Subject: Six-rotor spraying drone for small farms

Hello,

We rent spraying equipment to rice and vegetable growers whose fields are too small or too wet for a tractor. We want our own six-rotor spraying drone and expect to take 2,000 a year. One person drives it to the field in a pickup, sprays, refills and moves on.

It must carry 10 litres of liquid and spray at least 1.8 L/min, without dripping once spraying stops. It flies on the packs we already own: 44.4 V, 25 Ah, up to 6 kg, 200 x 150 x 110 mm, with a QS10 plug. With a full tank and a pack it may weigh 32 kg at most. At that weight we want twice the thrust needed to hover, and at least 10 minutes in the air.

Ready to fly, it may span 2.2 m over the propellers. For transport it must pack down to 1.0 x 1.0 m and 750 mm high, without tools and with nothing loose to lose. Fully loaded, it has to stand safely on a 15 degree bank.

It should hold straight rows by satellite positioning, follow the ground, sense obstacles ahead and behind, and show the pilot the view ahead, also at dusk.

It works from 0 to 40 °C in sun, dust and its own spray. Pesticide and liquid fertiliser get everywhere, and users rinse it with a garden hose every evening. Our workshops must be able to change a damaged arm and clean the liquid filter with ordinary hand tools.

We are aiming at a factory cost of 2,200 dollars without the battery. How and where it is made is up to you.

Kind regards,
Head of equipment

---

**Six rotors inside 2.2 m**

At the 32 kg limit each rotor holds 32 x 9.81 / 6 = 52 N in a hover, so twice the hover thrust means 105 N. A 23 x 10 inch propeller should give 112 N at 6,500 rpm for 2.9 N m, an estimate still to be tested. The rotor axes stand 702 mm from the centre and from each other. The propellers measure 586 mm over the tips, which leaves 116 mm between neighbours and makes the span 1,990 mm.

A 27 inch propeller would hover on less power. With the same tip gap its axes would stand 802 mm out and the span would be 2.29 m, so it loses.

The motor drives the propeller directly. A 62 x 18 mm stator gives 1.4 N m without limit and 3 N m at the peak. Hover takes about 1.2 N m at 29 kg, or 1.32 N m at 32 kg, a thin margin, so the windings' heat must be tested at 40 °C. The load case for each arm is the drive's rated 12 kgf, 118 N.

**Which way the arms fold**

The hinges sit 332 mm from the centre and the rotors 370 mm further out. Three folds are possible:

- Sideways: neighbouring hinges are only 332 mm apart, so arms folded along the sides of the hexagon run into each other in one plane. Stopped at 90 degrees, the rotors lie 497 mm from the centre, and their pods pass the 1.0 m limit.
- Upwards: the rotors would end about 845 mm above the ground, over the 750 mm limit.
- Downwards: the folded machine measures about 850 x 765 mm.

Folding down wins, and it sets the height of the legs. With the arm axes 475 mm up, a hanging pod clears the ground by 37 mm. The nozzles swing in under the body.

**A hinge that thrust closes**

The pin lies 22.5 mm below the arm's axis, so lift presses the butt faces together above it. The moment is 118 N x 0.370 m = 44 N m. Over about 42 mm from the pin to the top of the flange, that is a pull of about 1 kN. The 6 mm stainless pin carries it in double shear at 1,040 / 57 = 18 MPa. The nylon around it is weaker: its stress, fatigue and creep must be worked out before release.

A captive threaded sleeve locks the joint. It unscrews by hand and slides back along the tube, so no loose pin can be lost. Both hinge halves are moulded in glass-filled nylon, the fixed one with its thread; only the pin holes are reamed.

Outside the hinge the arm is a 30 x 27 mm carbon tube. Where it leaves the hinge it sees 118 x 307 / 912 = 40 MPa. Inside, an aluminium octagon 38 mm across flats cannot turn in its seats. One extrusion serves all six arms.

**One moulded body**

Carbon plates with spacers need little tooling, but they take many screws, much handwork and a separate shell against spray. At 2,000 a year and this cost aim, a moulded body is the better choice. Six arm sockets are moulded first in one small tool, and the body is then moulded over them. Each socket passes 118 N x 0.52 m = 61 N m into the body, so a ring of bulkheads and eight braces ties them together. Glass-filled nylon gives the stiffness. The ASA canopy has no glass or paint, because the front radar looks through it.

**Tank and pack on the centre line**

The full tank is the largest load and it changes in flight. It hangs between the legs, with the pack strapped to a plate on top of it. A pack mounted 200 mm behind the centre would add 12 N m of trim for the whole flight. There is 144 mm between the plate and the cover above, enough for the 110 mm pack.

The tank is rotation moulded in HDPE. Blow moulding is faster, but its dearer tool is hard to repay at 2,000 a year. The price is scatter in width of about 1%. The tank's clamps therefore slide on legs that splay by 20 degrees, and are tightened last.

**Spray that folds with the arms**

A boom would need its own hinges. Instead, four rods hang under the two side pods and the two front pods. Each nozzle passes 0.5 L/min at 2 bar, 2 L/min in all, and has an anti-drip valve. The bought diaphragm pump is good for 5 L/min. The tank floor falls to a sump, and a loop of hose lets its cover unscrew so that the strainer comes out.

**Motors and blades**

A die-cast pod holds the speed controller against its finned base. Above it, two 10 x 22 x 6 mm bearings carry the rotor, preloaded by a wave washer. The aluminium bell is die cast and then turned where it locates the shaft and the magnet ring.

The nylon blades fold on 6 mm pins. Each weighs about 41 g and pulls about 2.3 kN at 6,500 rpm (5.0 g m x 681² per s²). A hub alone would leave the pin as a cantilever, so a strap holds its upper end too. Both are milled from 7075. Every second propeller is of the opposite hand, so that the torques cancel.

**Power, leads and sensors**

Hover at 29 kg takes 6 x 1.2 N m x 440 rad/s = 3.2 kW at the shafts, and about 86 A from the pack. Two main leads run along the belly to a distribution board in the body. Arm leads run inside the tubes and through a rubber bung in each hinge. Liquid hoses run along the outside of the arms, in clips.

The satellite receivers with their compasses stand on masts, 150 mm above the arm axes and away from the main current. With them the machine is 644 mm high, within the height limit. Radars look forward, back and down, and the nose camera has two lamps.

**Assembly and service**

The body gets its board, camera and landing gear first. Complete arms follow, then the tank with its pump, the spray rods, masts, avionics deck and canopy. Propellers go on last. To change an arm, the workshop opens the canopy and deck, unplugs the lead, frees any hose or mast, takes out two root screws and loosens one threaded cap.

**Check against the brief**

- 10 litres: to be tested by filling to the mark on the tank's back.
- Spray rate of 1.8 L/min: to be tested; 2 L/min by the nozzles' rating.
- No dripping: to be tested.
- Take-off mass of 32 kg: 12.2 + 10 + 6 = 28.2 kg with water, or 31.2 kg with fertiliser of 1.3 kg/L. The dry mass is an estimate, so to be tested by weighing.
- Twice the hover thrust: to be tested; 6 x 112 / 314 = 2.1 at 32 kg.
- 10 minutes: to be tested; 80% of 25 Ah at 86 A gives 14 minutes at 29 kg, or about 12 at 32 kg.
- Span of 2.2 m: met, 1.99 m.
- Packed size: met, about 850 x 765 x 644 mm, without tools.
- 15 degree bank: met for tipping. Even with the centre of mass as high as the arms and 50 mm off centre, it tips beyond 22 degrees (196 / 475 = tan 22.4°). Not sliding takes friction of 0.27, to be tested on wet grass.
- Existing packs: met for size and plug (QS10); 110 mm goes under 144 mm, and 150 mm into a bay 188 mm wide and open behind. Whether they can give the 315 A of full thrust has to be asked of the buyer.
- Rows, ground, obstacles and view: equipment fitted, to be tested.
- Heat, sun, dust, chemicals and rinsing: to be tested.
- Workshop service: met, with ordinary hand tools (hex keys of 1.5 to 2.5 mm).
- Cost: not costed; a priced parts list must be set against the 2,200 dollars before tools are ordered. The moulded body, common arm extrusion, die-cast pods and rotation-moulded tank serve it.

Some weak spots are still to be solved. The motors are open, and water drains out below the bell; sealed bearings and coated windings must be specified. The arms have no damper and must be lowered by hand, and nothing holds them folded in the pickup: they need a damper and a captive clip. No fuse may stop the rotors in flight, so pulling the battery plug is the only wired stop. The plug sits inside the ring of rotors, so the pilot's transmitter, which isn't in the model yet, must have a motor stop, a switch under a hinged cover that guards it against a slip in flight. The flight controller must be set to stop all six motors on it. The speed controllers are of a type that stops its motor when the throttle signal fails. Both stops are still to be tested on the ground before release, first without blades. Across the track the nozzles stand 350, 700 and 350 mm apart, so the evenness of the spray has to be tested.

design.py (build123d, millimetres) builds the pieces and their assembly, and ends with product, the parts list, where each made piece names the folder of its shop programs. Part 1 of 4:

FILE: design.py
"""Agricultural spraying hexacopter: 10 litre tank, six folding arms, four drop nozzles."""

from functools import cache
from math import atan2, copysign, cos, degrees, hypot, radians, sin, sqrt, tan

from build123d import *


# Heights count from the plane of the arm axes, radii from the middle of the body; the nose is -y.
ARM_Z = 475
ARMS = 6
ARM_STEP = 360 / ARMS
ROTOR_R = 702
SPRAY_ARMS = (0, 3, 4, 5)
MAST_ARMS = (0, 3)
DRAFT = 1
BORE_DRAFT = 0.6
CAST_DRAFT = 2
SHUT_OFF = 4  # the lean of a step in a parting
M3_CLEAR, M4_CLEAR = 3.4, 4.5
M3_SINK, M4_SINK = 6.72, 8.96  # countersinks for ISO 10642 heads
M2_INSERT, M3_INSERT, M4_INSERT = 3, 4, 5  # holes for heat-set inserts
TAPPING_PILOT = 2.3  # for ST2.9 screws
SLIT = 1.6
TUBE_PLAY = 0.2  # of a tube in a moulded socket
# All large threads are moulded, with a shallow ridge that a cap is stripped off its core over; the play is on the radius
THREAD_H, THREAD_TIP, THREAD_FLANK, THREAD_PLAY = 0.9, 0.65, 30, 0.2

# Body
FACE_R, FACE_HALF, WAIST = 168, 38, (134, 63)
RIM_Z, CHINE_Z, BELLY_Z, CHINE_IN = 22, -27, -46, 13.5
BODY_WALL, BODY_BLEND, RIB_BLEND = 3, 1.5, 1
FLOOR_Z = BELLY_Z + BODY_WALL
NOSE_Y = FACE_R * sin(radians(ARM_STEP)) + FACE_HALF * cos(radians(ARM_STEP))
SOCKET_R, ROOT_SCREW_R, KEEL_SCREW_R, CABLE_PORT_D = 108, 126, 114, 31  # depth stop and root screws
COLLAR_D, COLLAR_PITCH, COLLAR_R = 45.4, 2.5, 181.5  # the diameter is that of the thread's root
COLLAR_THREAD_R, COLLAR_TURNS = 172.5, 3
MOUTH_R, SOCKET_END, SOCKET_WALL, JACKET = FACE_R - 3.2, SOCKET_R - 3, 2.5, 2.5
RIM_PAD_HALF = 13  # a socket carries the rim across its own top
BELLY_SLOTS, BELLY_SLOT_PITCH, BELLY_RIB = 6, 7.6, 1.6
# A ring of bulkheads carries the arms' moments from socket to socket; at nose and tail it is lower, for leads and a driver
BULKHEAD_R, BULKHEAD_FOOT, BULKHEAD_TOP, BULKHEAD_SILL = 108, 3.2, 8, -10
BRACE_R = ROOT_SCREW_R + 9  # two braces tie each waist to the cross ribs under its sockets
BOSS_D = 8
HATCH, HATCH_R, HATCH_SCREWS = (70, 70), 8, (84, 60)
COVER_SIZE, COVER_T, COVER_GAP, COVER_GASKET, COVER_GASKET_R, COVER_GASKET_T = (98, 86), 2, 0.7, (77, 86), 3, 1
HOOD_HALF, HOOD_FRONT, HOOD_DEPTH = 21, -9, 11  # over the lugs of the main leads
LOOM_PORT, GROMMET_HOLE = (0, 118), 11
QUARTER_DRAINS, DRAIN_D = [(0, 140), (0, 95), (122, 32), (143, 31), (98, 108)], 3  # each cell of the body drains
AERIALS_X, AERIAL_HOLE, WALL_AT_ARMS = (21, -21), 6.5, 3.18  # SMA bulkhead holes in the tail
LAMP_HOLE = 12.2
CAMERA_SIZE, CAMERA_Z, CAMERA_LAMP_X = (107, 39, 29), 1, 34.5
CAMERA_SCREW_X = 24
GASKET_T, GASKET_GAP, GASKET_EDGES = 3, 2, (0.5, 3.5)  # free, squeezed, and in from the body's plan

# Canopy: half of the cross section, and the arch of the spine
CANOPY_Z = RIM_Z + GASKET_GAP
CANOPY_WALL, CANOPY_LEAN, CANOPY_EDGE, SPINE_EDGE = 2, 7, 4, 6
CANOPY_SECTION = [(180, 41), (126, 47), (112, 65), (66, 70), (53, 82), (20, 95)]
SPINE = [(-158, 61.5), (0, 88.5), (158, 64)]
BROW_Z, BROW_LEAN = 56.5, 3  # the nose stands more upright than the other walls, and ends in a ledge
CANOPY_SCREW_R, PILLAR_D, HEAD_WELL = 155, 7, 4.6
PILLAR_HOLE, TAIL_HOLE = 2.8, 3.9  # wide, for the scatter between two large mouldings
TAIL_SCREWS, TAIL_LIP, TAIL_CORE = [(x, NOSE_Y + 5) for x in (42, -42)], (96, 12, 2.5), 15
CANOPY_SEATS = {0: (38.5, 41.6), 3: (38.5, 41.6), 4: (51.5, 66.6), 5: (51.5, 66.6)}  # by arm: the heights of the post and of the screw's seat

# Distribution board and avionics deck
BOARD_AF, BOARD_T, BOARD_Z, BOARD_SCREWS = 146, 2, -33, (128, 74)
MOTOR_SOCKET_R, SIGNAL_SOCKET_R = 50, 66
LEAD_PADS, LEAD_HOLE, TERMINAL_L, LUG_T = [(11, 2), (-11, 2)], 5.5, 14, 1.2
MAIN_LEAD_D, LEAD_SADDLE, LEAD_SADDLE_TURN, LEAD_SADDLE_HALF = 7.3, (50, 80), 25, 8
MAIN_LEAD_Z = BELLY_Z - COVER_GASKET_T - MAIN_LEAD_D / 2
SOCKETS = {"pump": (-45, 26), "spray": (0, 58), "radar": (0, 69), "receiver": (45, 26),
           "control": (45, -26), "module": (-45, -26), "hub": (0, -57), "camera": (8, -69), "nose radar": (-6, -69)}
DECK_SIZE, DECK_T, DECK_Z, DECK_CORNER, DECK_SCREW_R = (160, 216), 2, 32, 16, 112
DECK_SLOTS, DECK_SLOT = [(50, 28), (50, -26), (-50, -30)], (22, 28)
DECK_TOP = DECK_Z + DECK_T
CONTROLLER_SIZE = (48, 72, 18)
MODULE_AT, MODULE_SIZE = (-58, 16), (30, 48, 14)
HUB_AT, HUB_SIZE = (0, -84), (56, 28, 12)
RECEIVER_AT, RECEIVER_SIZE = (0, 86), (60, 34, 14)

# Inner arm and root cap
ARM_AF, ARM_CORNER = 38, 6
ARM_WALL, ARM_RIB = 1.2, (5, 6)  # a rib behind each of the four tapped flats
SEAT_PLAY, SEAT_LAND = 0.05, 7
SOCKET_HALF = ARM_AF / 2 + SOCKET_WALL + JACKET
ROOT_SEAT = SOCKET_HALF + 1
ROOT_CAP_R, ROOT_CAP_D, ROOT_CAP_L, ROOT_CAP_LIP, ROOT_CAP_RIBS = 169, 53, 17, 2.5, 48
ROOT_RING_D, ROOT_RING_T = 44.4, 2.5  # squeezed to 2

# Hinge: x counts from the pin
HINGE_R, PIN_Z = 332, -22.5
PIN_D, PIN_PLAY, PIN_TAP = 6, 0.07, 10
HINGE_MOUTH, HINGE_STOP, HINGE_WALL = -65, -10, 2.3
HINGE_FLAT = ARM_AF / 2 + HINGE_WALL
HINGE_SCREWS = (-53, -23)
YOKE_BACK, YOKE_FRONT, YOKE_HALF, YOKE_TOP = -6, 7.5, 23, 22
EAR_BACK, EAR_BOTTOM, EAR_T = -19, -29.5, 3
BUTT_X, LOCK_D, LOCK_PITCH, LOCK_TRAVEL = 23, 40, 2.5, 40  # the diameter is that of the thread's root
LOCK_THREAD_X, LOCK_TURNS = 13.1, 3.5
FLANGE_D, FLANGE_END, NOSE_BORE, THROAT_X = 38.8, 40, 32, 4
TONGUE_HALF, TONGUE_PLAY, KNUCKLE_R, NECK_TOP, NECK_BOTTOM, NECK_FLANGE = 8, 0.15, 6.5, -3.5, -17.7, 3.6
CROOK_R = 4  # where the knuckle hangs from the neck
HEEL, STOP_X = 14, (-14.5, -10.5)  # the heel, and the bridge under the arm's end that stops it
EAR_POCKETS = [[(-4.6, -13), (-9.3, -5.3), (-13, -8.6), (-6.2, -15.7)], [(-8, -21.6), (-14, -21.6), (-14, -26.6), (-8, -26.6)]]
SPIGOT_D, SPIGOT_END, SPIGOT_LEAD = 35, 63, 1
TUBE_START, TUBE_PIN, TUBE_PIN_D, TUBE_PIN_L = 29, (36.5, 0, -9), 3, 32
SLEEVE_X, SLEEVE_L, SLEEVE_D = 10, 47, 46.6
SLEEVE_THREAD = 14
BUNG_AF, BUNG_T, BUNG_HOLE = 37.2, 4, 9.4
FOLD = 90

# Outer arm, clips and masts
TUBE_D, TUBE_BORE = 30, 27
INNER_CLIP_R, OUTER_CLIP_R, CLIP_W, CLIP_T, CLIP_GRIP, CLIP_STRETCH = 225, 505, 7, 1.5, 0.06, 0.6
INNER_HOSE_Z, OUTER_HOSE_Z = -30, -25
ARM_JAWS, LEG_JAWS = (2.5, 0.66), (1.5, 0.84)  # thickness, and the mouth as a share of what they hold
LOCK_ROOM = OUTER_CLIP_R - CLIP_W / 2 - HINGE_R - SLEEVE_X - SLEEVE_L
BRANCH_D, RISER_D, SUCTION_D, BRANCH_Y_D = 6, 8, 12, 14
MAST_R, MAST_D, MAST_BORE = 210.5, 10, 6
MAST_FOOT, MAST_TOP, PUCK_Z, SADDLE_TOP = 20.5, 159.5, 149.5, 31.5
MAST_SCREWS_Z, MAST_SCREW_Y, MAST_PLAY = (27, 154.5), 9, 0.1  # countersunk screws from behind clock the compass
SADDLE_W, SADDLE_T, SADDLE_EAR, SADDLE_SCREW_Y, SADDLE_MOUTH = 15, 3, 5.5, 27, 7
PUCK_D, PUCK_H = 61.8, 19.8

# Motor pod: x counts from the rotor axis
POD_D, POD_TOP, POD_SEAM, POD_BOTTOM, POD_WALL = 72, 13.5, -7.5, -17, 2.2
POD_CEILING, POD_FLOOR = 10, -10
CLAMP_START, CLAMP_STOP, CLAMP_HALF, CLAMP_GAP = -88.5, -38, 17.5, 0.5
POD_STEP, BASE_STEP = CLAMP_STOP + 1.2, CLAMP_STOP - 0.2  # where the seam steps up to the arm's axis
CLAMP_SCREWS = [(x, y) for x in (-81.5, -73) for y in (-20.5, 20.5)]
CLAMP_EAR, CLAMP_NUT, CLAMP_CAP_END = 5.5, -6.5, -68.5
EAR_GAP, BED_STOCK, BED_END = 0.1, 0.6, -66  # the ears meet once the bored beds pinch the tube by 0.2
POD_PIN_X, POD_PIN_D, POD_PIN_L = -62, 3, 6
LAMP_REACH, LAMP_HALF, LAMP_X = 45, 23, 38
FIN_PITCH, FIN_T, GATE = 4.6, 2, (8, 2.4)
POD_SCREWS = [(x, y) for x in (-3.5 * FIN_PITCH, 3.5 * FIN_PITCH) for y in (-26.5, 26.5)]
POD_TAP = 7.5
ESC_X, ESC_HALF, ESC_BOTTOM, ESC_TOP, GAP_PAD_T = (-22, 12), 21, POD_SEAM + 0.8, 5.5, 1
ESC_SCREWS, ESC_EAR = [(-2, -25.5), (-2, 25.5)], (-1, 1)
PHASE_X, PHASE_PITCH, PHASE_SLOT, PHASE_SLOT_R, PHASE_WIRE_D = 26, 5.5, (7, 18), 2.5, 3.7
PHASE_SEAL, PHASE_SEAL_T, TERMINAL_TOP, WELL_DEPTH = (7.2, 18.2), 3, -1.7, 3.4
PHASE_HOLES = [(0, j * PHASE_PITCH) for j in (-1, 0, 1)]

# Motor, 6218 outrunner on two 6900 bearings
BEARING_BORE, BEARING_D, BEARING_W, BEARING_RING_D = 10, 22, 6, 13.8
BEARING_SEAT, FLOATING_SEAT = BEARING_D - 0.01, BEARING_D + 0.01  # the lower seat, M7, takes the thrust; the upper, H7, lets its ring slide
PRELOAD_GAP, PRELOAD_SPRING = 1, (21.6, 17, 0.25, 1.3)  # under the upper ring; outside, inside, thickness and height
TOWER_FOOT, TOWER_TOP, TOWER_D, TOWER_PILOT_D, TOWER_FLANGE_D = 11, 37, 28, 27, 43
TOWER_SCREWS = [(x, y) for x in (-12.5, 12.5) for y in (-12.5, 12.5)]
BEARINGS_Z = (TOWER_FOOT, TOWER_TOP - BEARING_W)
STATOR_D, STATOR_Z, STATOR_H, STATOR_TEETH, COIL_RISE = 62, 18.5, 18, 24, 2.2
BELL_D, RING_BORE, RING_Z, BELL_Z, BELL_SPIGOT_Z = 70, 67, 14.5, 37.5, 35.5
BELL_CEILING, BELL_TOP, BELL_BOSS_D, BELL_GROOVES = 42, 44.5, 34, (39, 40.7, 42.4)
GROOVE_W, GROOVE_DEPTH = 0.6, 0.4
AIR_GAP, MAGNETS = 0.4, 28
SHAFT_HEAD, SHAFT_PRESS, SHAFT_TAP = (14, 2), 0.02, 11
SHAFT_BAND = 0.01  # the tolerance of the shaft's journal and press land, and of the bell's bore
SPACER = (13, BEARING_BORE + 0.1, TOWER_TOP - TOWER_FOOT - 2 * BEARING_W)
WASHER_T = 1.6

# Propeller, 23 x 10 inch: every second one is of the opposite hand, so that their torques cancel
# Blades are paired within 0.05 g, and each bell is balanced to G6.3 with its magnet ring, by putty between its ribs
HUB_Z, HUB_T, HUB_W, PIVOT_R, POST_R, PIVOT_D = 48, 4, 19, 25, 11.5, 6
PIVOT_HEAD, PIVOT_L, PIVOT_PRESS, PIVOT_PLAY = (9, 3), 19.5, 0.02, 0.04  # the head is shut in between bell and hub
HUB_SCREWS = [(x, y) for x in (-4, 4) for y in (-12.6, 12.6)]
PIVOTS, POSTS = ([(-r, 0), (r, 0)] for r in (PIVOT_R, POST_R))
ROOT_D, ROOT_T, POST_D = 20, 8, 5
BUSH_D, BUSH_PRESS = 8, 0.04
BLADE_Z = HUB_Z + HUB_T + WASHER_T + ROOT_T / 2
SPRING_D, SPRING_T, SPRING_GAP, SPRING_H = 16, 0.3, 0.8, 0.9  # a wave washer, its rim on the strap, gives a blade its friction
STRAP_Z = BLADE_Z + ROOT_T / 2 + WASHER_T + SPRING_GAP
PIVOT_SEAT = HUB_Z + PIVOT_L + 0.2 - STRAP_Z
STRAP_T, STRAP_RIB, STRAP_RIB_W, STRAP_EDGE = 2.8, 4.5, 12, 1
BLADE_FOLD, BLADE_LEAD = 90, 115  # swung back, and forward, until a blade meets the hub
# span from the pivot, leading and trailing edge across, their heights, thickness
BLADE_ROWS = [(5, 7, -7, 0, 0, 5.4), (13, 10.5, -11, 0.6, -1.4, 5.4), (21, 15, -20, 2.2, -5.4, 5.4),
              (29, 17, -29.5, 3.2, -8.8, 5.2), (38, 17.5, -33, 3.5, -9.8, 5), (52, 17.4, -33.4, 3.5, -9.8, 4.7),
              (76, 16.8, -32.4, 3.5, -9.2, 4.2), (112, 15.5, -30, 3.5, -8, 3.7), (156, 13.5, -26.4, 3.3, -5.6, 3.1),
              (200, 10.7, -21.8, 2.6, -3.2, 2.6), (232, 8.2, -17.8, 2.3, -1.8, 2.2), (250, 6.6, -15.3, 2.2, -1, 2),
              (261, 5.2, -13.4, 2.1, -0.5, 1.9), (268, 2, -10, 1.7, 0, 1.6)]
BLADE_CUFF = [(2, 0, 9.5, 3.95), (14, 0, 9.2, 3.95), (40, 1.2, 0.8, 0.7)]  # span, height, half width, half thickness
CUFF_SLOT_X, CUFF_SLOT_Y, CUFF_SLOT_W = (5.6, 20), 2.8, 1.6  # core the cuff from below
TRAILING_EDGE = 0.8

# Drop rod and nozzle
ROD_X, ROD_D, ROD_BORE, ROD_TOP, ROD_END = -FIN_PITCH / 2, 15, 12, -22, -169
ROD_FLANGE_D, ROD_FLANGE_T, ROD_SOCKET_D, ROD_SOCKET_END = 37, 4, 21, -65
ROD_SCREWS = [(x, y) for x in (-2 * FIN_PITCH, 2 * FIN_PITCH) for y in (-11, 11)]
ROD_TAPS = [(ROD_X + x, y) for x, y in ROD_SCREWS]
ROD_PIN_Z, ROD_SLOT_Z, ROD_SLOT = -56, -81, (20, 7)
UNION_L, UNION_D = 46, 15
SIDE_UNION, FRONT_UNION = (-37.5, -51, 45), (-55, -44, 22)  # the middle, from the rod, and the slope
FRONT_KNEE = (7, -88.5)  # the front hoses turn down this far past their unions, and meet the rod's axis at this height
NOZZLE_TOP, VALVE_Z, NOZZLE_CAP_Z, NOZZLE_SEAT, TIP_Z = -155, -187, -207, -220, -236
NOZZLE_PINCH = (-12.5, -159.5)

# Landing gear: stations count up a leg from the skid's axis
SKID_X, LEG_Y, LEG_LEAN, LEG_D, LEG_WALL = 262, 65, 20, 18, 1.5
FOOT_D, FOOT_L, FOOT_END, FOOT_Y, FOOT_GROOVES = 32, 60, 6, 249, (9, 17, 47, 55)
SKID_Z, SKID_L = FOOT_D / 2 - ARM_Z, 2 * (FOOT_Y - FOOT_END)
FITTING_D, TEE_FLOOR, TEE_TOP, TEE_PINCH, TEE_EAR = 24, 11.5, 41, (-14, 34), 7
SKID_TEE_L, RAIL_TEE_L, TEE_SLIT = 46, 28, 18
TEE_PAD = FITTING_D / 2 + 0.5
LEG_TOP, SEAT_MOUTH, SEAT_BOLT = 432, 407, 417
SEAT_STATION = (BELLY_Z - SKID_Z) / cos(radians(LEG_LEAN))
SEAT_X = SKID_X - SEAT_STATION * sin(radians(LEG_LEAN))
SEAT_T, SEAT_SCREWS = 4, [(-3, -19), (-3, 19), (-18, 0)]
RAIL_STATION, HOLDER_STATION, Y_STATION = 392.5, 350, 310
LEG_HOSE_Y, LEG_CLIP_W, CLIP_SEAT, CLIP_WELL = 23, 9.5, 10.5, 5.8
CLAMP_STATION, TANK_CLAMP_L, TANK_PAD, TANK_PAD_T, TANK_SCREW_Y = 254, 36, 17, 4, 18
TANK_PINCH, TANK_EAR = [(15, -9), (15, 9)], 8
TANK_SLOT = 2  # the pad's slots take up the tank's shrinkage
PLUG_SIZE, PLUG_Y, HOLDER_H, HOLDER_PINCH, HOLDER_EAR = (36, 18, 36), 31, 12, 15.6, 6  # QS10
PLUG_POLE = 9

# Tank
TANK_TOP, TANK_BELT, TANK_BOTTOM, TANK_BACK = -190, -270, -357, 167
TANK_WALL, TANK_EDGE, TANK_BLEND = 3, 9, 6
TANK_HALF = SKID_X - (TANK_BELT - SKID_Z) * tan(radians(LEG_LEAN)) - TANK_PAD / cos(radians(LEG_LEAN))
BROW_Y, BROW_SLOPE, BOW_Y, BOW_SWEEP, CHIN, CHIN_SLOPE, BILGE_LEAN = -150, 9, -131, 36, (-283, -278), 28, 34.5
NECK_Y, NECK_D = -222, 122
FILLER_D, FILLER_H, MOUTH_D = 95, 12.5, 83
NECK_PITCH, CREST_STOCK = 4, 0.5  # the crest is trimmed with the mouth, which takes out the neck's scatter of 1%
NECK_THREAD = (1.5, 1.4, NECK_PITCH, -5.9, 1)  # height, tip, pitch, start and turns
BAY_HALF, BAY_FRONT, BAY_FLOOR, PLATE_Z = 94, -110, -208, -205
BAY_STEP = (76, -96)
GRIP_X, GRIP_Y, GRIP_Z = 76, -170, -232
CAP_D, CAP_H, CAP_T, CAP_FLUTES, FLUTE_D, VENT_D, VENT_SEAT = 110, 12, 2, 24, 6.6, 9, -1.2
CAP_PLUG, TOOTH_CORE = (MOUTH_D - 0.6, 1.2, 4), (2.2, 8)  # the ring that carries the seal, and the cores in the grip's teeth
SUMP_AT, SUMP_D, SUMP_H, SUMP_HOLE, COVER_H = (0, -32), 43, 16, 25, 11
SUMP_FLAT, FLOOR_FALL, REAR_FALL = 26, 10, 15  # the floor falls to the sump from all four sides
SEAL_T, SEAL_GAP = 2, 1.4  # free and squeezed
FILLER_SEAL, OUTLET_SEAL = (FILLER_D, MOUTH_D - 2.4), (SUMP_D, SUMP_HOLE + 7)
OUTLET_THREAD, OUTLET_PITCH, OUTLET_BOSS = 13.16, 1.337, (-6.5, 2.8)  # G1/4
TANK_INSERT_D, TANK_INSERT_L, TANK_INSERT_PITCH = 7, 10, 2.5  # it cuts its own thread in a blind pocket
POCKET_D, POCKET_DEPTH = 5.5, 11.5
RISER_CLIP_AT, RISER_CLIP_TURN, RISER_CLIP_REACH, RISER_CLIP_T = (80, 32), 45, 11, 1.2  # behind the middle, and down the bilge
FULL_Z, MARK_HALF = -245, 30  # the 10 litre mark

# Under the tank; for pump, meter and rear radar y counts up the floor's rear slope
PIPE_X, PIPE_DROP, ELBOW_DROP, ELBOW_TURN = 62, -35, 13, 190
PUMP_AT, PUMP_FEET, FOOT_T = (18, 112), (60, 62), 4
FOOT_HOLE, FOOT_WASHER = 5.6, (9, 4.3, 0.8)  # wide holes under washers take the scatter of the tank's shrinkage
METER_AT, METER_FEET = (10, 34), 40
ALTIMETER_AT, ALTIMETER_FEET, ALTIMETER_PAD = (80, -42, -355), 66, (30, 48)
RADAR_SIZE, RADAR_Z, RADAR_SCREWS = (60, 16, 38), -24, 36
BRACKET_T, BRACKET_W, BRACKET_REACH, BRACKET_DROP, BRACKET_TAIL, BRACKET_FEET, BRACKET_Y = 2, 52, 22, 34, 8, 32, 160

# The front radar stands on the deck and looks through the unpainted canopy, tilted up against the lean of flight
NOSE_FOOT_Y, NOSE_FEET, NOSE_TAIL, NOSE_REACH, NOSE_RISE, NOSE_RADAR_Z, RADAR_TILT = -103, 40, 4.5, 14, 19, 10.5, 15

# Battery plate
PLATE_T, PLATE_HALF, PLATE_FRONT, PLATE_BACK, PLATE_TAB, PLATE_EYE = 3, 91.5, -106, 90, 146, 115
STRAP_SLOT, STRAP_COLUMNS, STRAP_ROWS = (27, 4.5), (-82, -72, 0, 72, 82), (48, -10, -67)
CHEVRON, CHEVRON_X, CHEVRON_ANGLE, CHEVRON_ROWS = (47, 4.5), 35, 28, (47, 33, 4, -10, -39, -53, -82)
PLATE_SCREWS, PLATE_HOLE, PLATE_SLOT = [(-54, -90), (54, -90), (0, 76)], 5, 4  # flush, in countersunk slots that take the tank's shrinkage
PLATE_RESTS = [(-60, 76), (60, 76), (0, -38)]

X, Y, Z = Vector(1, 0, 0), Vector(0, 1, 0), Vector(0, 0, 1)
ON_BASE = (Align.CENTER, Align.CENTER, Align.MIN)
CUT, KEEP = Mode.SUBTRACT, Mode.INTERSECT
ALONG_X = Plane.YZ.location


# ---------------------------------------------------------------- places

def slope(angle):
    return tan(radians(angle))


def polar(r, angle):
    return r * cos(radians(angle)), r * sin(radians(angle))


def corners(size, about=(0, 0)):
    return [(about[0] + i * size[0] / 2, about[1] + j * size[1] / 2) for i, j in ((1, 1), (-1, 1), (-1, -1), (1, -1))]


def quartered(x, y):
    """A point and its mirror images in both axes."""
    return corners((2 * x, 2 * y))


def span(x0, x1, y0, y1):
    return [(x0, y0), (x1, y0), (x1, y1), (x0, y1)]


def level(points, z):
    return [(x, y, z) for x, y in points]


def facing(at, way):
    """A place at a point, with its z axis along way."""
    return Plane(at, z_dir=way).location


def leg_frame(side, end, station=0):
    """On the axis of the right (1) or left (-1), rear (1) or front (-1) leg, z up the leg."""
    return Pos(side * SKID_X, end * LEG_Y, SKID_Z) * Rot(0, -side * LEG_LEAN, 0) * Pos(0, 0, station)


def outward(side):
    return Rot(0, 0, 90 - 90 * side)


LEGS = [(1, -1), (1, 1), (-1, -1), (-1, 1)]
SEAT_PLACES = [Pos(side * SEAT_X, end * LEG_Y, BELLY_Z) * outward(side) for side, end in LEGS]
CLAMP_PLACES = [leg_frame(side, end, CLAMP_STATION) * outward(side) for side, end in LEGS]
SEAT_HOLES = [tuple((place * Pos(x, y)).position)[:2] for place in SEAT_PLACES for x, y in SEAT_SCREWS]
DRAINS = sorted({at for x, y in QUARTER_DRAINS for at in quartered(x, y)})
PILLARS = [(polar(CANOPY_SCREW_R, k * ARM_STEP), *heights) for k, heights in CANOPY_SEATS.items()]
DECK_SCREWS = [polar(DECK_SCREW_R, k * ARM_STEP) for k in range(ARMS) if k not in MAST_ARMS]
NOSE_SCREWS = [(i * NOSE_FEET / 2, NOSE_FOOT_Y) for i in (-1, 1)]
FILLER = Pos(0, NECK_Y, TANK_TOP + (NECK_Y - BROW_Y) * slope(BROW_SLOPE)) * Rot(BROW_SLOPE, 0, 0)
REAR_FLOOR = Pos(0, SUMP_AT[1] + SUMP_FLAT, TANK_BOTTOM) * Rot(REAR_FALL, 0, 0)
METER, ALTIMETER = REAR_FLOOR * Pos(*METER_AT) * Rot(0, 0, 90), Pos(ALTIMETER_AT) * Rot(0, 0, 90)
BRACKET, NOSE_BRACKET = REAR_FLOOR * Pos(0, BRACKET_Y), Pos(0, NOSE_FOOT_Y, DECK_TOP) * Rot(0, 0, 180)
NOSE_FLANGE = Pos(0, NOSE_REACH) * Rot(RADAR_TILT, 0, 0)
RADARS = [NOSE_BRACKET * NOSE_FLANGE * Pos(0, 0, NOSE_RADAR_Z), BRACKET * Pos(0, BRACKET_REACH, RADAR_Z)]
PUMP_HOLES = corners(PUMP_FEET, (-18, 0))
UNIT_INSERTS = ([REAR_FLOOR * Pos(*PUMP_AT) * facing(at, -Z) for at in level(PUMP_HOLES, 0)]
                + [place * facing(X * (i * feet / 2), -Z) for place, feet in ((METER, METER_FEET), (ALTIMETER, ALTIMETER_FEET)) for i in (-1, 1)])
BRACKET_INSERTS = [BRACKET * facing(X * (i * BRACKET_FEET / 2), -Z) for i in (-1, 1)]
SIDE_INSERTS = [place * facing((-TANK_PAD, j * TANK_SCREW_Y, 0), X) for place in CLAMP_PLACES for j in (-1, 1)]
RISER_CLIPS = [Pos(side * TANK_HALF, RISER_CLIP_AT[0], TANK_BELT) * Rot(0, side * (90 + BILGE_LEAN), 0) * Pos(side * RISER_CLIP_AT[1], 0)
               * Rot(0, 0, side * (90 - RISER_CLIP_TURN) - 90) for side in (1, -1)]
TANK_INSERTS = SIDE_INSERTS + [Pos(at) for at in level(PLATE_SCREWS, PLATE_Z)] + UNIT_INSERTS + BRACKET_INSERTS + RISER_CLIPS


# ---------------------------------------------------------------- sketches and features

def outline(points, r=0, plane=Plane.XY):
    """A polygon with rounded corners."""
    with BuildSketch(plane) as shape:
        Polygon(*points, align=None)
        if r:
            fillet(shape.vertices(), r)
    return shape.sketch


def inset(points, by):
    """An anticlockwise polygon with each side moved inward."""
    moved = []
    for before, here, after in zip(points[-1:] + points[:-1], points, points[1:] + points[:1]):
        a, b = (Z.cross(Vector(q) - Vector(p)).normalized() for p, q in ((before, here), (here, after)))
        corner = Vector(here) + (a + b) * (by / (1 + a.dot(b)))
        moved.append((corner.X, corner.Y))
    return moved


def peg(at, way, length, d, draft=0, mode=Mode.ADD):
    """A round boss from one point, or from each of a list; draft narrows it along its way."""
    with Locations(*[facing(p, way) for p in (at if isinstance(at, list) else [at])]):
        if draft:
            Cone(d / 2, d / 2 - length * slope(draft), length, align=ON_BASE, mode=mode)
        else:
            Cylinder(d / 2, length, align=ON_BASE, mode=mode)


def bore(at, way, length, d, draft=0):
    peg(at, way, length, d, draft, CUT)


def pad(points, z0, z1, r=0, draft=0, mode=Mode.ADD, plane=Plane.XY):
    """An anticlockwise polygon raised or sunk from z0 to z1; draft narrows it toward z1."""
    if draft < 0:
        flare = abs(z1 - z0) * slope(-draft)
        points, z0, z1, r, draft = inset(points, -flare), z1, z0, r and r + flare, -draft
    sunk = z1 < z0
    with BuildPart() as prism:
        extrude(outline([(x, -y) for x, y in reversed(points)] if sunk else points, r), abs(z1 - z0), taper=draft)
    add(plane.offset(z0).location * Rot(180 * sunk, 0, 0) * prism.part, mode=mode)


def spun(profile, axis=Axis.Z, mode=Mode.ADD):
    """A profile of (radius, height) revolved about z, or of (x, radius) about x."""
    revolve(outline(profile, plane=Plane.XZ), axis, mode=mode)


def ring(outside, inside, height, z=0):
    with BuildPart() as piece:
        spun(span(inside / 2, outside / 2, z, z + height))
    return piece.part


def post(spots, z0, z1, d):
    """Drafted bosses with a blended root on a level face at z0; d is their size at z1."""
    way, r = (1 if z1 > z0 else -1), d / 2 + abs(z1 - z0) * slope(DRAFT)
    with BuildPart() as boss:
        with BuildSketch(Plane.XZ) as side:
            Polygon((0, z0 - way), (r + RIB_BLEND, z0 - way), (r + RIB_BLEND, z0 - way / 10), (r, z0 - way / 10), (d / 2, z1), (0, z1), align=None)
            fillet(side.vertices().sort_by_distance((r, z0, 0))[0], RIB_BLEND)
        revolve(axis=Axis.Z)
    add([Pos(at) * boss.part for at in spots])


def thread_ridge(root_d, height, tip, pitch, z, turns):
    """A right-handed ridge with blunt ends, whose middle starts on +x at z; with a negative height it points inward."""
    r, sunk = root_d / 2, 0.3 if height > 0 else -0.3
    base = tip / 2 + abs(height + sunk) * slope(THREAD_FLANK)
    section = outline([(r - sunk, z - base), (r + height, z - tip / 2), (r + height, z + tip / 2), (r - sunk, z + base)], plane=Plane.XZ)
    with BuildPart() as ridge:
        with BuildLine():
            Helix(pitch, pitch * turns, r, center=(0, 0, z))
        sweep(section, is_frenet=True)
    return ridge.part


def nut_bore(root_d, height=THREAD_H, before=0):
    """The drafted bore of a cap, at the middle of its thread or a length before it."""
    return root_d + 2 * (height + THREAD_PLAY + before * slope(DRAFT))


def nut_ridge(root_d, height, tip, pitch, z, turns):
    """The ridge in a cap that bears on the lower flank of the outside thread of these sizes."""
    below = (tip + THREAD_TIP) / 2 + (THREAD_H - THREAD_PLAY) * slope(THREAD_FLANK) + 0.02
    return thread_ridge(nut_bore(root_d, height), -THREAD_H, THREAD_TIP, pitch, z - below, turns)


def hexagon(flats, about=(0, 0)):
    return [(about[0] + x, about[1] + y) for x, y in (polar(flats / sqrt(3), a) for a in range(0, 360, 60))]


def octagon(flats, diagonals=None):
    a = flats / 2
    b = (diagonals or flats) / sqrt(2) - a
    return [(a, -b), (a, b), (b, a), (-b, a), (-a, b), (-a, -b), (-b, -a), (b, -a)]


def round_arm(x0, x1, wall, draft=0, mode=Mode.ADD):
    """The inner arm's section, grown by a wall, along x."""
    pad(octagon(ARM_AF + 2 * wall), x0, x1, ARM_CORNER + wall, draft, mode, Plane.YZ)


def arm_seat(stop, mouth):
    """The room for an inner arm: a drafted socket with four straight lands that the screws draw on."""
    with BuildPart() as seat:
        round_arm(stop, mouth, SEAT_PLAY + 0.1, -BORE_DRAFT)
        for turn in range(0, 360, 90):
            with Locations(Rot(turn, 0, 0) * Pos((stop + mouth) / 2, 0, ARM_AF / 2 + SEAT_PLAY)):
                Box(abs(mouth - stop) + 2, SEAT_LAND, 2, align=ON_BASE, mode=CUT)
    return seat.part


# ---------------------------------------------------------------- body

def body_plan():
    """Six socket faces, with a waist on both sides of each side socket."""
    reach, half_angle = hypot(FACE_R, FACE_HALF), degrees(atan2(FACE_HALF, FACE_R))
    points = [polar(reach, k * ARM_STEP + i * half_angle) for k in range(ARMS) for i in (-1, 1)]
    return sorted(points + corners((2 * WAIST[0], 2 * WAIST[1])), key=lambda p: atan2(p[1], p[0]))


def plan_loft(rows, mode=Mode.ADD):
    """The body's plan raised through rows of (height, inset)."""
    for (z0, low), (z1, high) in zip(rows, rows[1:]):
        pad(inset(body_plan(), low), z0, z1, draft=degrees(atan2(high - low, z1 - z0)), mode=mode)


def socket_side(points):
    """Keeps what lies within a side view, outward of the drafted plane that a socket and its cradle end in."""
    pad([*points, *[(SOCKET_END + z * slope(DRAFT), z) for z in (points[-1][1], points[0][1])]], -40, 40, mode=KEEP, plane=Plane.XZ)


def socket_cradle():
    """The jacket round one arm socket, standing on the body's floor"""
    flat = octagon(2 * SOCKET_HALF)[1][1]
    half = [(SOCKET_HALF + (flat - BELLY_Z) * slope(DRAFT), BELLY_Z), (SOCKET_HALF, flat), (flat, SOCKET_HALF)]
    with BuildPart() as cradle:
        with BuildSketch(Plane.YZ) as section:
            Polygon(*half, *[(-y, z) for y, z in reversed(half)], align=None)
            fillet(section.vertices().filter_by_position(Axis.Y, 0, SOCKET_HALF), ARM_CORNER + SOCKET_WALL + JACKET)
        extrude(amount=FACE_R)
        socket_side([(FACE_R, BELLY_Z), (FACE_R, SOCKET_HALF + 1)])
    return cradle.part


def belly_pocket(x0, x1, y0, y1):
    """A blended pocket up from the belly, whose roof lies against a socket's jacket."""
    corner, middle = ARM_CORNER + SOCKET_WALL + JACKET, (y0 + y1) / 2
    centre = Vector(0, copysign(octagon(2 * (SOCKET_HALF - corner))[1][1], middle), corner - SOCKET_HALF)
    away = (-Z).rotate(Axis.X, 22.5 * int(middle / 7.5))
    with BuildPart() as pocket:
        pad(span(x0, x1, y0, y1), BELLY_Z - 2, 0, draft=BORE_DRAFT)
        split(bisect_by=Plane(centre + away * corner, z_dir=away))
        fillet(pocket.edges(), BODY_BLEND)
    return pocket.part


def socket_coring():
    """The ribbed pockets under a socket, and the seat of its keel screw."""
    width = BELLY_SLOT_PITCH - BELLY_RIB
    sides = [(k - (BELLY_SLOTS - 1) / 2) * BELLY_SLOT_PITCH - width / 2 for k in range(BELLY_SLOTS)]
    pockets = [belly_pocket(ROOT_SCREW_R + 10, MOUTH_R - 0.5, y, y + width) for y in sides]
    pockets += [belly_pocket(SOCKET_R - 0.8, ROOT_SCREW_R + 8, y, y + width + BELLY_SLOT_PITCH) for y in sides[::2]]
    with BuildPart() as coring:
        add(pockets)
        bore((KEEL_SCREW_R, 0, -ROOT_SEAT), Z, 2, 8.4, -20)
        peg((KEEL_SCREW_R, 0, 0), -Z, ROOT_SEAT + 1, M4_CLEAR)
    return coring.part


def socket_blank():
    """The outside of an arm socket, without its thread."""
    with BuildPart() as blank:
        pad(span(MOUTH_R - 4, FACE_R + 1, -RIM_PAD_HALF, RIM_PAD_HALF), 0, RIM_Z, draft=DRAFT)
        round_arm(SOCKET_END - 1, FACE_R - 1, SOCKET_WALL)
        socket_side([(FACE_R, CHINE_Z), (FACE_R, 0), (FACE_R - 0.5, RIM_Z)])
        peg((FACE_R - 1.5, 0, 0), X, COLLAR_R - FACE_R + 1.5, COLLAR_D)
        pad([(MOUTH_R, RIM_Z), (FACE_R, RIM_Z), (FACE_R + 1, RIM_Z + 2), (MOUTH_R, RIM_Z + 2)], -20, 20, mode=CUT, plane=Plane.XZ)
    return blank.part


def make_arm_socket():
    """An arm's seat with its depth stop and threaded collar. The body's melt fuses to it, and both root screws pass through the two."""
    blank, seat = socket_blank(), arm_seat(SOCKET_R, COLLAR_R)
    ridge = ALONG_X * thread_ridge(COLLAR_D, THREAD_H, THREAD_TIP, COLLAR_PITCH, COLLAR_THREAD_R, COLLAR_TURNS)
    with BuildPart() as socket:
        add([blank, ridge])
        add(seat, mode=CUT)
        bore((SOCKET_R, 0, 0), -X, 5, CABLE_PORT_D, -3)
        for r, way in ROOT_SCREWS:
            bore(X * r, way, ROOT_SEAT, M4_CLEAR)
    return socket.part


def bulkhead(start, end, top):
    """A drafted wall that stands on the body's floor"""
    run, crest = Vector(end) - Vector(start), BULKHEAD_FOOT / 2 - (top - BELLY_Z) * slope(BORE_DRAFT)
    with BuildPart() as wall:
        with BuildSketch(Plane((*start, 0), x_dir=Z.cross(run), z_dir=run)):
            Polygon((-BULKHEAD_FOOT / 2, BELLY_Z), (BULKHEAD_FOOT / 2, BELLY_Z), (crest, top), (-crest, top), align=None)
        extrude(amount=run.length)
    return wall.part


def bulkheads():
    """The ring from cradle to cradle, and the braces from the waists"""
    half = BULKHEAD_R * slope(ARM_STEP / 2) - SOCKET_HALF
    walls = [Rot(0, 0, (k + 0.5) * ARM_STEP) * bulkhead((BULKHEAD_R, -half), (BULKHEAD_R, half), BULKHEAD_SILL if k % 3 == 1 else BULKHEAD_TOP)
             for k in range(ARMS)]
    for foot in (Vector(BRACE_R, SOCKET_HALF - 2), Vector(BRACE_R, 2 - SOCKET_HALF).rotate(Axis.Z, ARM_STEP)):
        walls += [bulkhead(start, end, BULKHEAD_TOP) for start, end in zip(quartered(*WAIST), quartered(foot.X, foot.Y))]
    return walls


def body_room():
    """The inside of the body, blended to the six cradles and to the bulkheads."""
    cradle, walls = socket_cradle(), bulkheads()
    with BuildPart() as room:
        plan_loft([(FLOOR_Z, CHINE_IN + 1.5), (CHINE_Z + 1, 3.5), (RIM_Z + 8, 2.7)])
        fillet(room.edges().group_by(Axis.Z)[0] + [e for e in room.edges() if abs(e.tangent_at().Z) > 0.5], 2)
        with PolarLocations(0, ARMS):
            add(cradle, mode=CUT)
        fillet(room.edges(Select.NEW), BODY_BLEND)
        add(walls, mode=CUT)
        fillet(room.edges(Select.NEW), RIB_BLEND)
    return room.part


def floor_rib(start, end, height):
    """A rib with a blended root"""
    run = Vector(end) - Vector(start)
    half = [(2.4, -1), (2.4, -0.1), (1.1, -0.1), (1.1 - height * slope(DRAFT), height)]
    with BuildPart() as rib:
        with BuildSketch(Plane((*start, FLOOR_Z), x_dir=Z.cross(run), z_dir=run)) as section:
            Polygon(*half, *[(-x, z) for x, z in reversed(half)], align=None)
            fillet([section.vertices().sort_by_distance((i, 0, 0))[0] for i in (-1, 1)], RIB_BLEND)
        extrude(amount=run.length)
        split(bisect_by=Plane((*start, FLOOR_Z - 0.5), z_dir=run.normalized() - Z))
    return rib.part


def make_body(machined=True):
    room, coring, socket = body_room(), socket_coring(), socket_blank()
    rib = floor_rib((52, 0), (SOCKET_END + 1, 0), 5)
    with BuildPart() as body:
        plan_loft([(BELLY_Z, CHINE_IN), (CHINE_Z, 0.5), (0, 0), (RIM_Z, 0.5)])
        plan_loft([(RIM_Z, GASKET_EDGES[1] + 1.5), (RIM_Z + 4, GASKET_EDGES[1] + 3)])
        add(room, mode=CUT)
        pad(corners(HATCH), BELLY_Z, FLOOR_Z, HATCH_R, 3, CUT)
        bore((*LOOM_PORT, BELLY_Z), Z, BODY_WALL, GROMMET_HOLE)
        bore(level(DRAINS, BELLY_Z), Z, BODY_WALL, DRAIN_D)
        # posts for the canopy's tail lip
        peg(level(TAIL_SCREWS, 0), Z, CANOPY_Z, BOSS_D + 1, BORE_DRAFT)
        for x, y in TAIL_SCREWS:
            pad(span(x - 1.6, x + 1.6, NOSE_Y - 2, y), 0, RIM_Z, draft=BORE_DRAFT)
        bore(level(TAIL_SCREWS, CANOPY_Z), -Z, 7, M3_INSERT)
        bore(level(TAIL_SCREWS, 0), Z, TAIL_CORE, 4.6, BORE_DRAFT)
        # bosses for the board, and blind ones for leg seats, board cover and lead saddle
        post(corners(BOARD_SCREWS), FLOOR_Z, BOARD_Z, BOSS_D - 0.8)
        bore(level(corners(BOARD_SCREWS), FLOOR_Z), Z, BOARD_Z - FLOOR_Z, TAPPING_PILOT)
        for spots, hole in ((SEAT_HOLES, M4_INSERT), (corners(HATCH_SCREWS) + [LEAD_SADDLE], TAPPING_PILOT)):
            post(spots, FLOOR_Z, FLOOR_Z + 9, hole + 5.2)
            bore(level(spots, BELLY_Z), Z, 9.5, hole)
        if machined:
            bore([(i * CAMERA_SCREW_X, -NOSE_Y - 1, 0) for i in (-1, 1)], Y, 6, M3_CLEAR)
            bore((0, -NOSE_Y - 1, CAMERA_Z), Y, 6, GROMMET_HOLE)
            bore((0, NOSE_Y + 1, 0), -Y, 6, LAMP_HOLE)
            bore([(x, NOSE_Y + 1, 0) for x in AERIALS_X], -Y, 6, AERIAL_HOLE)
        # posts for canopy and deck, and seats for the root screws, stand on the sockets' jackets
        for spots, top, hole in (*[([at], top, M2_INSERT) for at, top, _ in PILLARS], (DECK_SCREWS, DECK_Z, TAPPING_PILOT)):
            post(spots, SOCKET_HALF, top, hole + 3.8)
            bore(level(spots, top), -Z, 7.5, hole)
            bore(level(spots, top - 7.5), -Z, top - 7.5 - SOCKET_HALF, hole - 0.2, BORE_DRAFT)
        seats = level([polar(ROOT_SCREW_R, k * ARM_STEP) for k in range(ARMS)], ROOT_SEAT)
        peg(seats, -Z, 1.5, 8.4, -45)
        bore(seats, -Z, ROOT_SEAT, M4_CLEAR)
        with PolarLocations(0, ARMS):
            add(rib)
            add([coring, socket], mode=CUT)
    return body.part


def canopy_form(wall):
    """The canopy's outside, or the room under it: leaning walls, stepped shoulders, an arched spine and the brow."""
    foot = CANOPY_Z - 4
    section = [(180, 0), *CANOPY_SECTION, *[(-x, z) for x, z in reversed(CANOPY_SECTION)], (-180, 0)]
    arch = Edge.make_three_point_arc(*[(0, y, z) for y, z in SPINE])
    with BuildPart() as crown:
        pad(inset(section, wall), -170, 170, 8, plane=Plane.XZ)
        peg(arch.arc_center - X * 190, X, 380, 2 * (arch.radius - wall), mode=KEEP)
        fillet(crown.faces().sort_by(Axis.Z)[-1].edges().filter_by_position(Axis.Y, -169.9, 169.9), SPINE_EDGE - wall)
    with BuildPart() as brow:
        cheeks = [polar(FACE_R, -2 * ARM_STEP), (0, -FACE_R / sin(radians(ARM_STEP))), polar(FACE_R, -ARM_STEP)]
        pad(inset(cheeks, wall), foot, BROW_Z - wall, draft=CANOPY_LEAN)
        pad(span(-90, 90, wall - NOSE_Y, 0), foot, BROW_Z + 1, draft=BROW_LEAN, mode=KEEP)
        fillet(brow.edges().filter_by(lambda e: abs(e.tangent_at().Z) > 0.5).sort_by(Axis.Y)[:2], 8 - wall)
        fillet(brow.edges().group_by(Axis.Z)[-1].sort_by(Axis.Y)[:-1], 1.6 - 0.35 * wall)
    with BuildPart() as form:
        pad(inset(body_plan(), wall), foot, SPINE[1][1] + 3, draft=CANOPY_LEAN)
        fillet([e for e in form.edges() if abs(e.tangent_at().Z) > 0.5], 8 - wall)
        add(crown.part, mode=KEEP)
        walls = [f for f in form.faces() if abs(f.normal_at().Z - sin(radians(CANOPY_LEAN))) < 0.02]
        roof = [e for f in form.faces() if f.normal_at().Z > 0.3 for e in f.edges()]
        fillet([e for f in walls for e in f.edges() if e in roof], CANOPY_EDGE - wall)
        add(brow.part)
    return form.part


def make_canopy():
    outside, room = canopy_form(0), canopy_form(CANOPY_WALL)
    with BuildPart() as hollow:
        add(room)
        for at, foot, head in PILLARS:
            bore((*at, foot), Z, head - foot + 5, PILLAR_D, -BORE_DRAFT)
    with BuildPart() as canopy:
        add(outside)
        split(bisect_by=Plane.XY.offset(CANOPY_Z))
        pad(corners(TAIL_LIP, (0, NOSE_Y + 4)), CANOPY_Z, CANOPY_Z + TAIL_LIP[2], 1, DRAFT)
        fillet(canopy.edges(Select.NEW).filter_by(Axis.X).group_by(Axis.Z)[-1], RIB_BLEND)
        for x in (x + i * 4.8 for x, _ in TAIL_SCREWS for i in (-1, 1)):
            pad([(NOSE_Y - 2, CANOPY_Z + 2), (NOSE_Y + 9, CANOPY_Z + 2), (NOSE_Y - 2, CANOPY_Z + 5.6)], x - 0.7, x + 0.7, plane=Plane.YZ)
        bore(level(TAIL_SCREWS, CANOPY_Z), Z, TAIL_LIP[2], TAIL_HOLE)
        add(hollow.part, mode=CUT)
        for at, foot, head in PILLARS:
            bore((*at, head), Z, 6, HEAD_WELL, -DRAFT)
            bore((*at, head), -Z, head - foot, PILLAR_HOLE, -DRAFT)
    return canopy.part


def make_canopy_gasket():
    """A self-adhesive frame on the body's rim"""
    with BuildPart() as gasket:
        for edge, mode in zip(GASKET_EDGES, (Mode.ADD, CUT)):
            pad(inset(body_plan(), edge), 0, GASKET_T, mode=mode)
    return gasket.part

def make_board_cover():
    """z = 0 presses the gasket. A hood covers the lugs of the main leads, which leave by two notches at its back."""
    hood = span(-HOOD_HALF, HOOD_HALF, HOOD_FRONT, COVER_SIZE[1] / 2 - 1.2)
    r, lead_z = MAIN_LEAD_D / 2, MAIN_LEAD_Z - BELLY_Z + COVER_GAP
    with BuildPart() as cover:
        pad(corners(COVER_SIZE), 0, -COVER_T, 10, 3)
        pad(hood, 0, -HOOD_DEPTH, 4, 3)
        fillet(cover.edges().group_by(Axis.Z)[0], 2.5)
        fillet(cover.faces().filter_by(Plane.XY).sort_by(Axis.Z)[1].inner_wires()[0].edges(), RIB_BLEND)
        pad(inset(corners(HATCH), 0.3), 0, 3, HATCH_R, 3)
        pad(inset(corners(HATCH), 2), 3, 0, 6, 3, CUT)
        peg(level(corners(HATCH_SCREWS), 0), Z, COVER_GAP, 6.6, 3)
        pad(inset(hood, COVER_T - 0.2), 3, COVER_T - HOOD_DEPTH, 2.4, 3, CUT)
        fillet(cover.faces().filter_by(Plane.XY).sort_by(Axis.Z)[1].edges(), RIB_BLEND)
        for x, _ in LEAD_PADS:
            pad(corners((MAIN_LEAD_D, 10), (x, COVER_SIZE[1] / 2)), lead_z, 0, draft=-SHUT_OFF, mode=CUT)
            bore((x, COVER_SIZE[1] / 2 - 5, lead_z), Y, 10, 2 * r)
        bore(level(corners(HATCH_SCREWS), COVER_GAP), -Z, COVER_T + COVER_GAP, M3_CLEAR)
    return cover.part


def make_cover_gasket():
    with BuildPart() as gasket:
        pad(corners(COVER_GASKET), 0, COVER_GASKET_T, COVER_GASKET_R)
        pad(corners(HATCH), 0, COVER_GASKET_T, HATCH_R, mode=CUT)
    return gasket.part


def board_outline():
    return [polar(BOARD_AF / sqrt(3), (k + 0.5) * ARM_STEP) for k in range(ARMS)]


def make_power_board():
    with BuildPart() as board:
        pad(board_outline(), 0, BOARD_T)
        bore(level(corners(BOARD_SCREWS), 0), Z, BOARD_T, 3.2)
        bore(level(LEAD_PADS, 0), Z, BOARD_T, LEAD_HOLE)
    return board.part


def make_deck():
    with BuildPart() as deck:
        with BuildSketch():
            RectangleRounded(*DECK_SIZE, DECK_CORNER)
            with Locations(*DECK_SLOTS):
                RectangleRounded(*DECK_SLOT, 6, mode=CUT)
        extrude(amount=DECK_T)
        bore(level(DECK_SCREWS + NOSE_SCREWS, 0), Z, DECK_T, M3_CLEAR)
    return deck.part


# ---------------------------------------------------------------- arms

ROOT_SCREWS = [(ROOT_SCREW_R, Z), (KEEL_SCREW_R, -Z)]
INNER_ARM_L = HINGE_R + HINGE_STOP - SOCKET_R
INNER_ARM_TAPS = ([(r - SOCKET_R, way) for r, way in ROOT_SCREWS]
                  + [(HINGE_R + x - SOCKET_R, way) for way in (Z, Y, -Y) for x in HINGE_SCREWS])


def arm_hollow():
    """The ribs' flanks slope, so that the arm lead can't wedge beside them"""
    foot, crest = octagon(ARM_AF - 2 * ARM_WALL), ARM_AF / 2 - ARM_RIB[1]
    rib = [foot[0], (crest, -ARM_RIB[0] / 2), (crest, ARM_RIB[0] / 2), foot[1]]
    return outline([Vector(at).rotate(Axis.Z, turn) for turn in range(0, 360, 90) for at in rib], 2.5)


def make_inner_arm():
    hollow = Plane.YZ * arm_hollow()
    with BuildPart() as arm:
        round_arm(0, INNER_ARM_L, 0)
        extrude(hollow, INNER_ARM_L, mode=CUT)
        for x, way in INNER_ARM_TAPS:
            bore(X * x, way, ARM_AF, 4)
    return arm.part


def make_side_arm():
    plain = make_inner_arm()
    with BuildPart() as arm:
        add(plain)
        bore((MAST_R - SOCKET_R, 0, 0), Z, ARM_AF, MAST_BORE + 2)  # for the puck's cable
    return arm.part


def make_root_cap():
    ridge = nut_ridge(COLLAR_D, THREAD_H, THREAD_TIP, COLLAR_PITCH, COLLAR_THREAD_R - ROOT_CAP_R, COLLAR_TURNS)
    pitch = 360 / ROOT_CAP_RIBS
    knurl = [polar(ROOT_CAP_D / 2 - depth, (k + part) * pitch) for k in range(ROOT_CAP_RIBS)
             for part, depth in ((0, 0.8), (0.15, 0), (0.6, 0), (0.75, 0.8))]
    with BuildPart() as cap:
        extrude(outline(knurl), ROOT_CAP_L, taper=BORE_DRAFT)
        bore((0, 0, 0), Z, ROOT_CAP_L - ROOT_CAP_LIP, nut_bore(COLLAR_D, before=5), DRAFT)
        fillet(cap.faces().filter_by(Plane.XY).sort_by(Axis.Z)[1].edges(), RIB_BLEND)
        bore((0, 0, 0), Z, 1, nut_bore(COLLAR_D) + 1, 45)
        add(ridge)
        bore((0, 0, 0), Z, ROOT_CAP_L, 40.8)
    return cap.part


def make_root_ring():
    """The cap squeezes it onto the arm, which takes up the play and keeps spray out."""
    with BuildPart() as seal:
        peg((0, 0, 0), Z, ROOT_RING_T, ROOT_RING_D)
        pad(octagon(ARM_AF), 0, ROOT_RING_T, ARM_CORNER, mode=CUT)
    return seal.part


def yoke_throat():
    """The cable's way on from the end of the inner arm"""
    with BuildPart() as throat:
        round_arm(HINGE_STOP, THROAT_X, -0.7, BORE_DRAFT)
    return throat.part


def make_lead_bung():
    """Grips the arm lead and shuts the open hinge against spray; a knife slit lets the lead in"""
    with BuildPart() as bung:
        pad(octagon(BUNG_AF), 0, BUNG_T, ARM_CORNER)
        Hole(BUNG_HOLE / 2)
    return bung.part


def make_hinge_yoke(machined=True):
    seat, throat = arm_seat(HINGE_STOP, HINGE_MOUTH), yoke_throat()
    ridge = ALONG_X * thread_ridge(LOCK_D, THREAD_H, THREAD_TIP, LOCK_PITCH, LOCK_THREAD_X, LOCK_TURNS)
    cheek, gap = YOKE_HALF - EAR_T, TONGUE_HALF + TONGUE_PLAY
    with BuildPart() as yoke:
        with BuildSketch(Plane.XZ) as side:
            Polygon((EAR_BACK, EAR_BOTTOM), (YOKE_FRONT - 0.5, EAR_BOTTOM), (YOKE_FRONT, 0), (YOKE_FRONT - 0.4, YOKE_TOP),
                    (YOKE_BACK + 0.4, YOKE_TOP), (YOKE_BACK, 0), (EAR_BACK, -8), align=None)
            fillet(side.vertices().group_by(Axis.Y)[0], 4.5)
        extrude(amount=YOKE_HALF, both=True)
        pad([(EAR_BACK - 2, -cheek), (YOKE_BACK + 0.5, -cheek), (YOKE_BACK + 0.5, cheek), (EAR_BACK - 2, cheek)],
            EAR_BOTTOM - 1, 0, draft=DRAFT, mode=CUT)
        for j in (-1, 1):
            pad(corners((8, 8.4), (0.75, j * 15.6)), EAR_BOTTOM - 1, -8, draft=DRAFT, mode=CUT)
        for spot in GridLocations(5.6, 8.4, 2, 5).local_locations:
            pad(corners((3.6, 6.2), (0.75 + spot.position.X, spot.position.Y)), YOKE_TOP, 8, draft=DRAFT, mode=CUT)
        for j in (-1, 1):
            for pocket in EAR_POCKETS:
                pad(pocket, j * YOKE_HALF, j * (YOKE_HALF - 0.8), 0.6, 3, CUT, Plane.XZ)
        pad(span(*STOP_X, -cheek - 0.5, cheek + 0.5), -9, PIN_Z, draft=BORE_DRAFT)
        round_arm(HINGE_MOUTH, YOKE_FRONT - 1, HINGE_WALL)
        round_arm(HINGE_MOUTH, HINGE_MOUTH + 6, HINGE_WALL + 0.6)
        spun([(YOKE_FRONT - 1, 0), (BUTT_X, 0), (BUTT_X, LOCK_D / 2 - 0.2), (BUTT_X - 0.2, LOCK_D / 2), (YOKE_FRONT - 1, LOCK_D / 2)], Axis.X)
        # rims round the screw heads, and the diamond seat for a transport clip
        for way in (Z, Y, -Y):
            spots = [X * x + way * HINGE_FLAT for x in HINGE_SCREWS]
            peg(spots, way, 0.8, 10.2, 10)
            bore(spots, way, 0.8, 8, -10)
            bore(spots, -way, 4, M4_CLEAR)
        for j in (-1, 1):
            diamond = [(sum(HINGE_SCREWS) / 2 + x, z) for x, z in (polar(7, a) for a in range(0, 360, 90))]
            pad(diamond, j * (HINGE_FLAT - 0.2), j * (HINGE_FLAT + 0.8), 3, plane=Plane.XZ)
        add(seat, mode=CUT)
        add(throat, mode=CUT)
        bore((BUTT_X, 0, 0), -X, BUTT_X - THROAT_X, NOSE_BORE, DRAFT)
        add(ridge)
        pad(span(-KNUCKLE_R - 0.5, BUTT_X + 2, -gap, gap), -12, EAR_BOTTOM - 1, draft=-BORE_DRAFT, mode=CUT)
        if machined:
            bore((0, -YOKE_HALF, PIN_Z), Y, 2 * YOKE_HALF, PIN_D + PIN_PLAY)
    return yoke.part


def tube_socket(end):
    """The drafted room that the outer arm is bonded in, with a lead-in"""
    with BuildPart() as room:
        spun([(TUBE_START, 0), (end, 0), (end, TUBE_D / 2 + 0.8), (SPIGOT_END, TUBE_D / 2 + 0.8), (SPIGOT_END - 0.5, TUBE_D / 2 + 0.42),
              (TUBE_START, (TUBE_D + TUBE_PLAY) / 2)], Axis.X)
    return room.part


def make_hinge_tongue(machined=True):
    """Its butt face stops the arm straight, and its heel meets the yoke's bridge when the arm hangs down."""
    top, bottom = NECK_TOP - NECK_FLANGE, NECK_BOTTOM + NECK_FLANGE
    front = SLEEVE_X - 0.8
    neck = [(BUTT_X + 2, NECK_TOP), (2, NECK_TOP), (-5.6, -20), (0, PIN_Z), (0, PIN_Z - HEEL), (5.5, PIN_Z - HEEL), (front, PIN_Z - 6),
            (front, NECK_BOTTOM), (BUTT_X + 2, NECK_BOTTOM)]
    # between the two flutes a rib of the full width ties the knuckle to the neck's lower flange
    flutes = [[(BUTT_X, top), (4.3, top), (0.2, -16), (3.4, -17), (10, bottom), (BUTT_X, bottom)],
              [(4.8, -20.4), (5.2, PIN_Z), (2.6, PIN_Z - 5.6), (2.4, PIN_Z - 11), (3.8, PIN_Z - 11), (6.4, PIN_Z - 5.4), (7.4, -19.2)]]
    socket = tube_socket(SPIGOT_END + 1)
    with BuildPart() as way:
        peg((TUBE_START, 0, 0), -X, TUBE_START - BUTT_X, TUBE_BORE - 1, DRAFT)
        pad([(BUTT_X - 1, NECK_TOP), (BUTT_X - 1, -20), (TUBE_START + 1, -20), (TUBE_START + 1, NECK_TOP - 4), (BUTT_X + 2, NECK_TOP)],
            -20, 20, mode=CUT, plane=Plane.XZ)
    with BuildPart() as hollow:
        for flute in flutes:
            pad(flute, TONGUE_HALF, 2, draft=DRAFT, plane=Plane.XZ)
        fillet(hollow.edges().group_by(Axis.Y)[-1], 0.5)
    with BuildSketch(Plane.XZ) as side:
        Polygon(*neck, align=None)
        fillet(side.vertices().sort_by_distance((front, NECK_BOTTOM))[0], CROOK_R)
    with BuildPart() as tongue:
        spun([(BUTT_X, 0), (SPIGOT_END, 0), (SPIGOT_END, SPIGOT_D / 2 - SPIGOT_LEAD), (SPIGOT_END - 2 * SPIGOT_LEAD, SPIGOT_D / 2),
              (FLANGE_END + (FLANGE_D - SPIGOT_D) / 2, SPIGOT_D / 2), (FLANGE_END, FLANGE_D / 2), (BUTT_X, FLANGE_D / 2)], Axis.X)
        add([way.part, socket], mode=CUT)
        mirror(extrude(side.sketch, TONGUE_HALF, taper=BORE_DRAFT), Plane.XZ)
        for j in (-1, 1):
            peg((0, 0, PIN_Z), Y * j, TONGUE_HALF, 2 * KNUCKLE_R, DRAFT)
        # the neck is an I-beam, cored at its root
        for y in (-5.4, 0, 5.4):
            pad(span(y - 1.2, y + 1.2, bottom + 0.5, top - 0.5), TUBE_START, BUTT_X + 2.5, 1, DRAFT, CUT, Plane.YZ)
        add([hollow.part, hollow.part.mirror(Plane.XZ)], mode=CUT)
        bore((0, -TONGUE_HALF, PIN_Z), Y, 2 * TONGUE_HALF, PIN_D + PIN_PLAY if machined else PIN_D - 0.6)
        bore(Vector(TUBE_PIN) - Y * FLANGE_D, Y, 2 * FLANGE_D, TUBE_PIN_D + 0.1)
    return tongue.part


def tapped_end(z, way, d, pitch, depth):
    """A blind tapped hole on the axis, with the drill's run-out and point."""
    drilled = depth + 3 * pitch
    profile = [(0, 0), (d / 2, 0), (d / 2, depth), ((d - pitch) / 2, depth), ((d - pitch) / 2, drilled), (0, drilled + 0.18 * (d - pitch))]
    spun([(r, z + way * h) for r, h in profile], mode=CUT)


def make_hinge_pin():
    """Drawn bar with a screw in each end."""
    with BuildPart() as pin:
        Cylinder(PIN_D / 2, 2 * YOKE_HALF)
        chamfer(pin.edges().filter_by(GeomType.CIRCLE), 0.3)
        for way in (1, -1):
            tapped_end(way * YOKE_HALF, -way, 4, 0.7, PIN_TAP)
    return pin.part
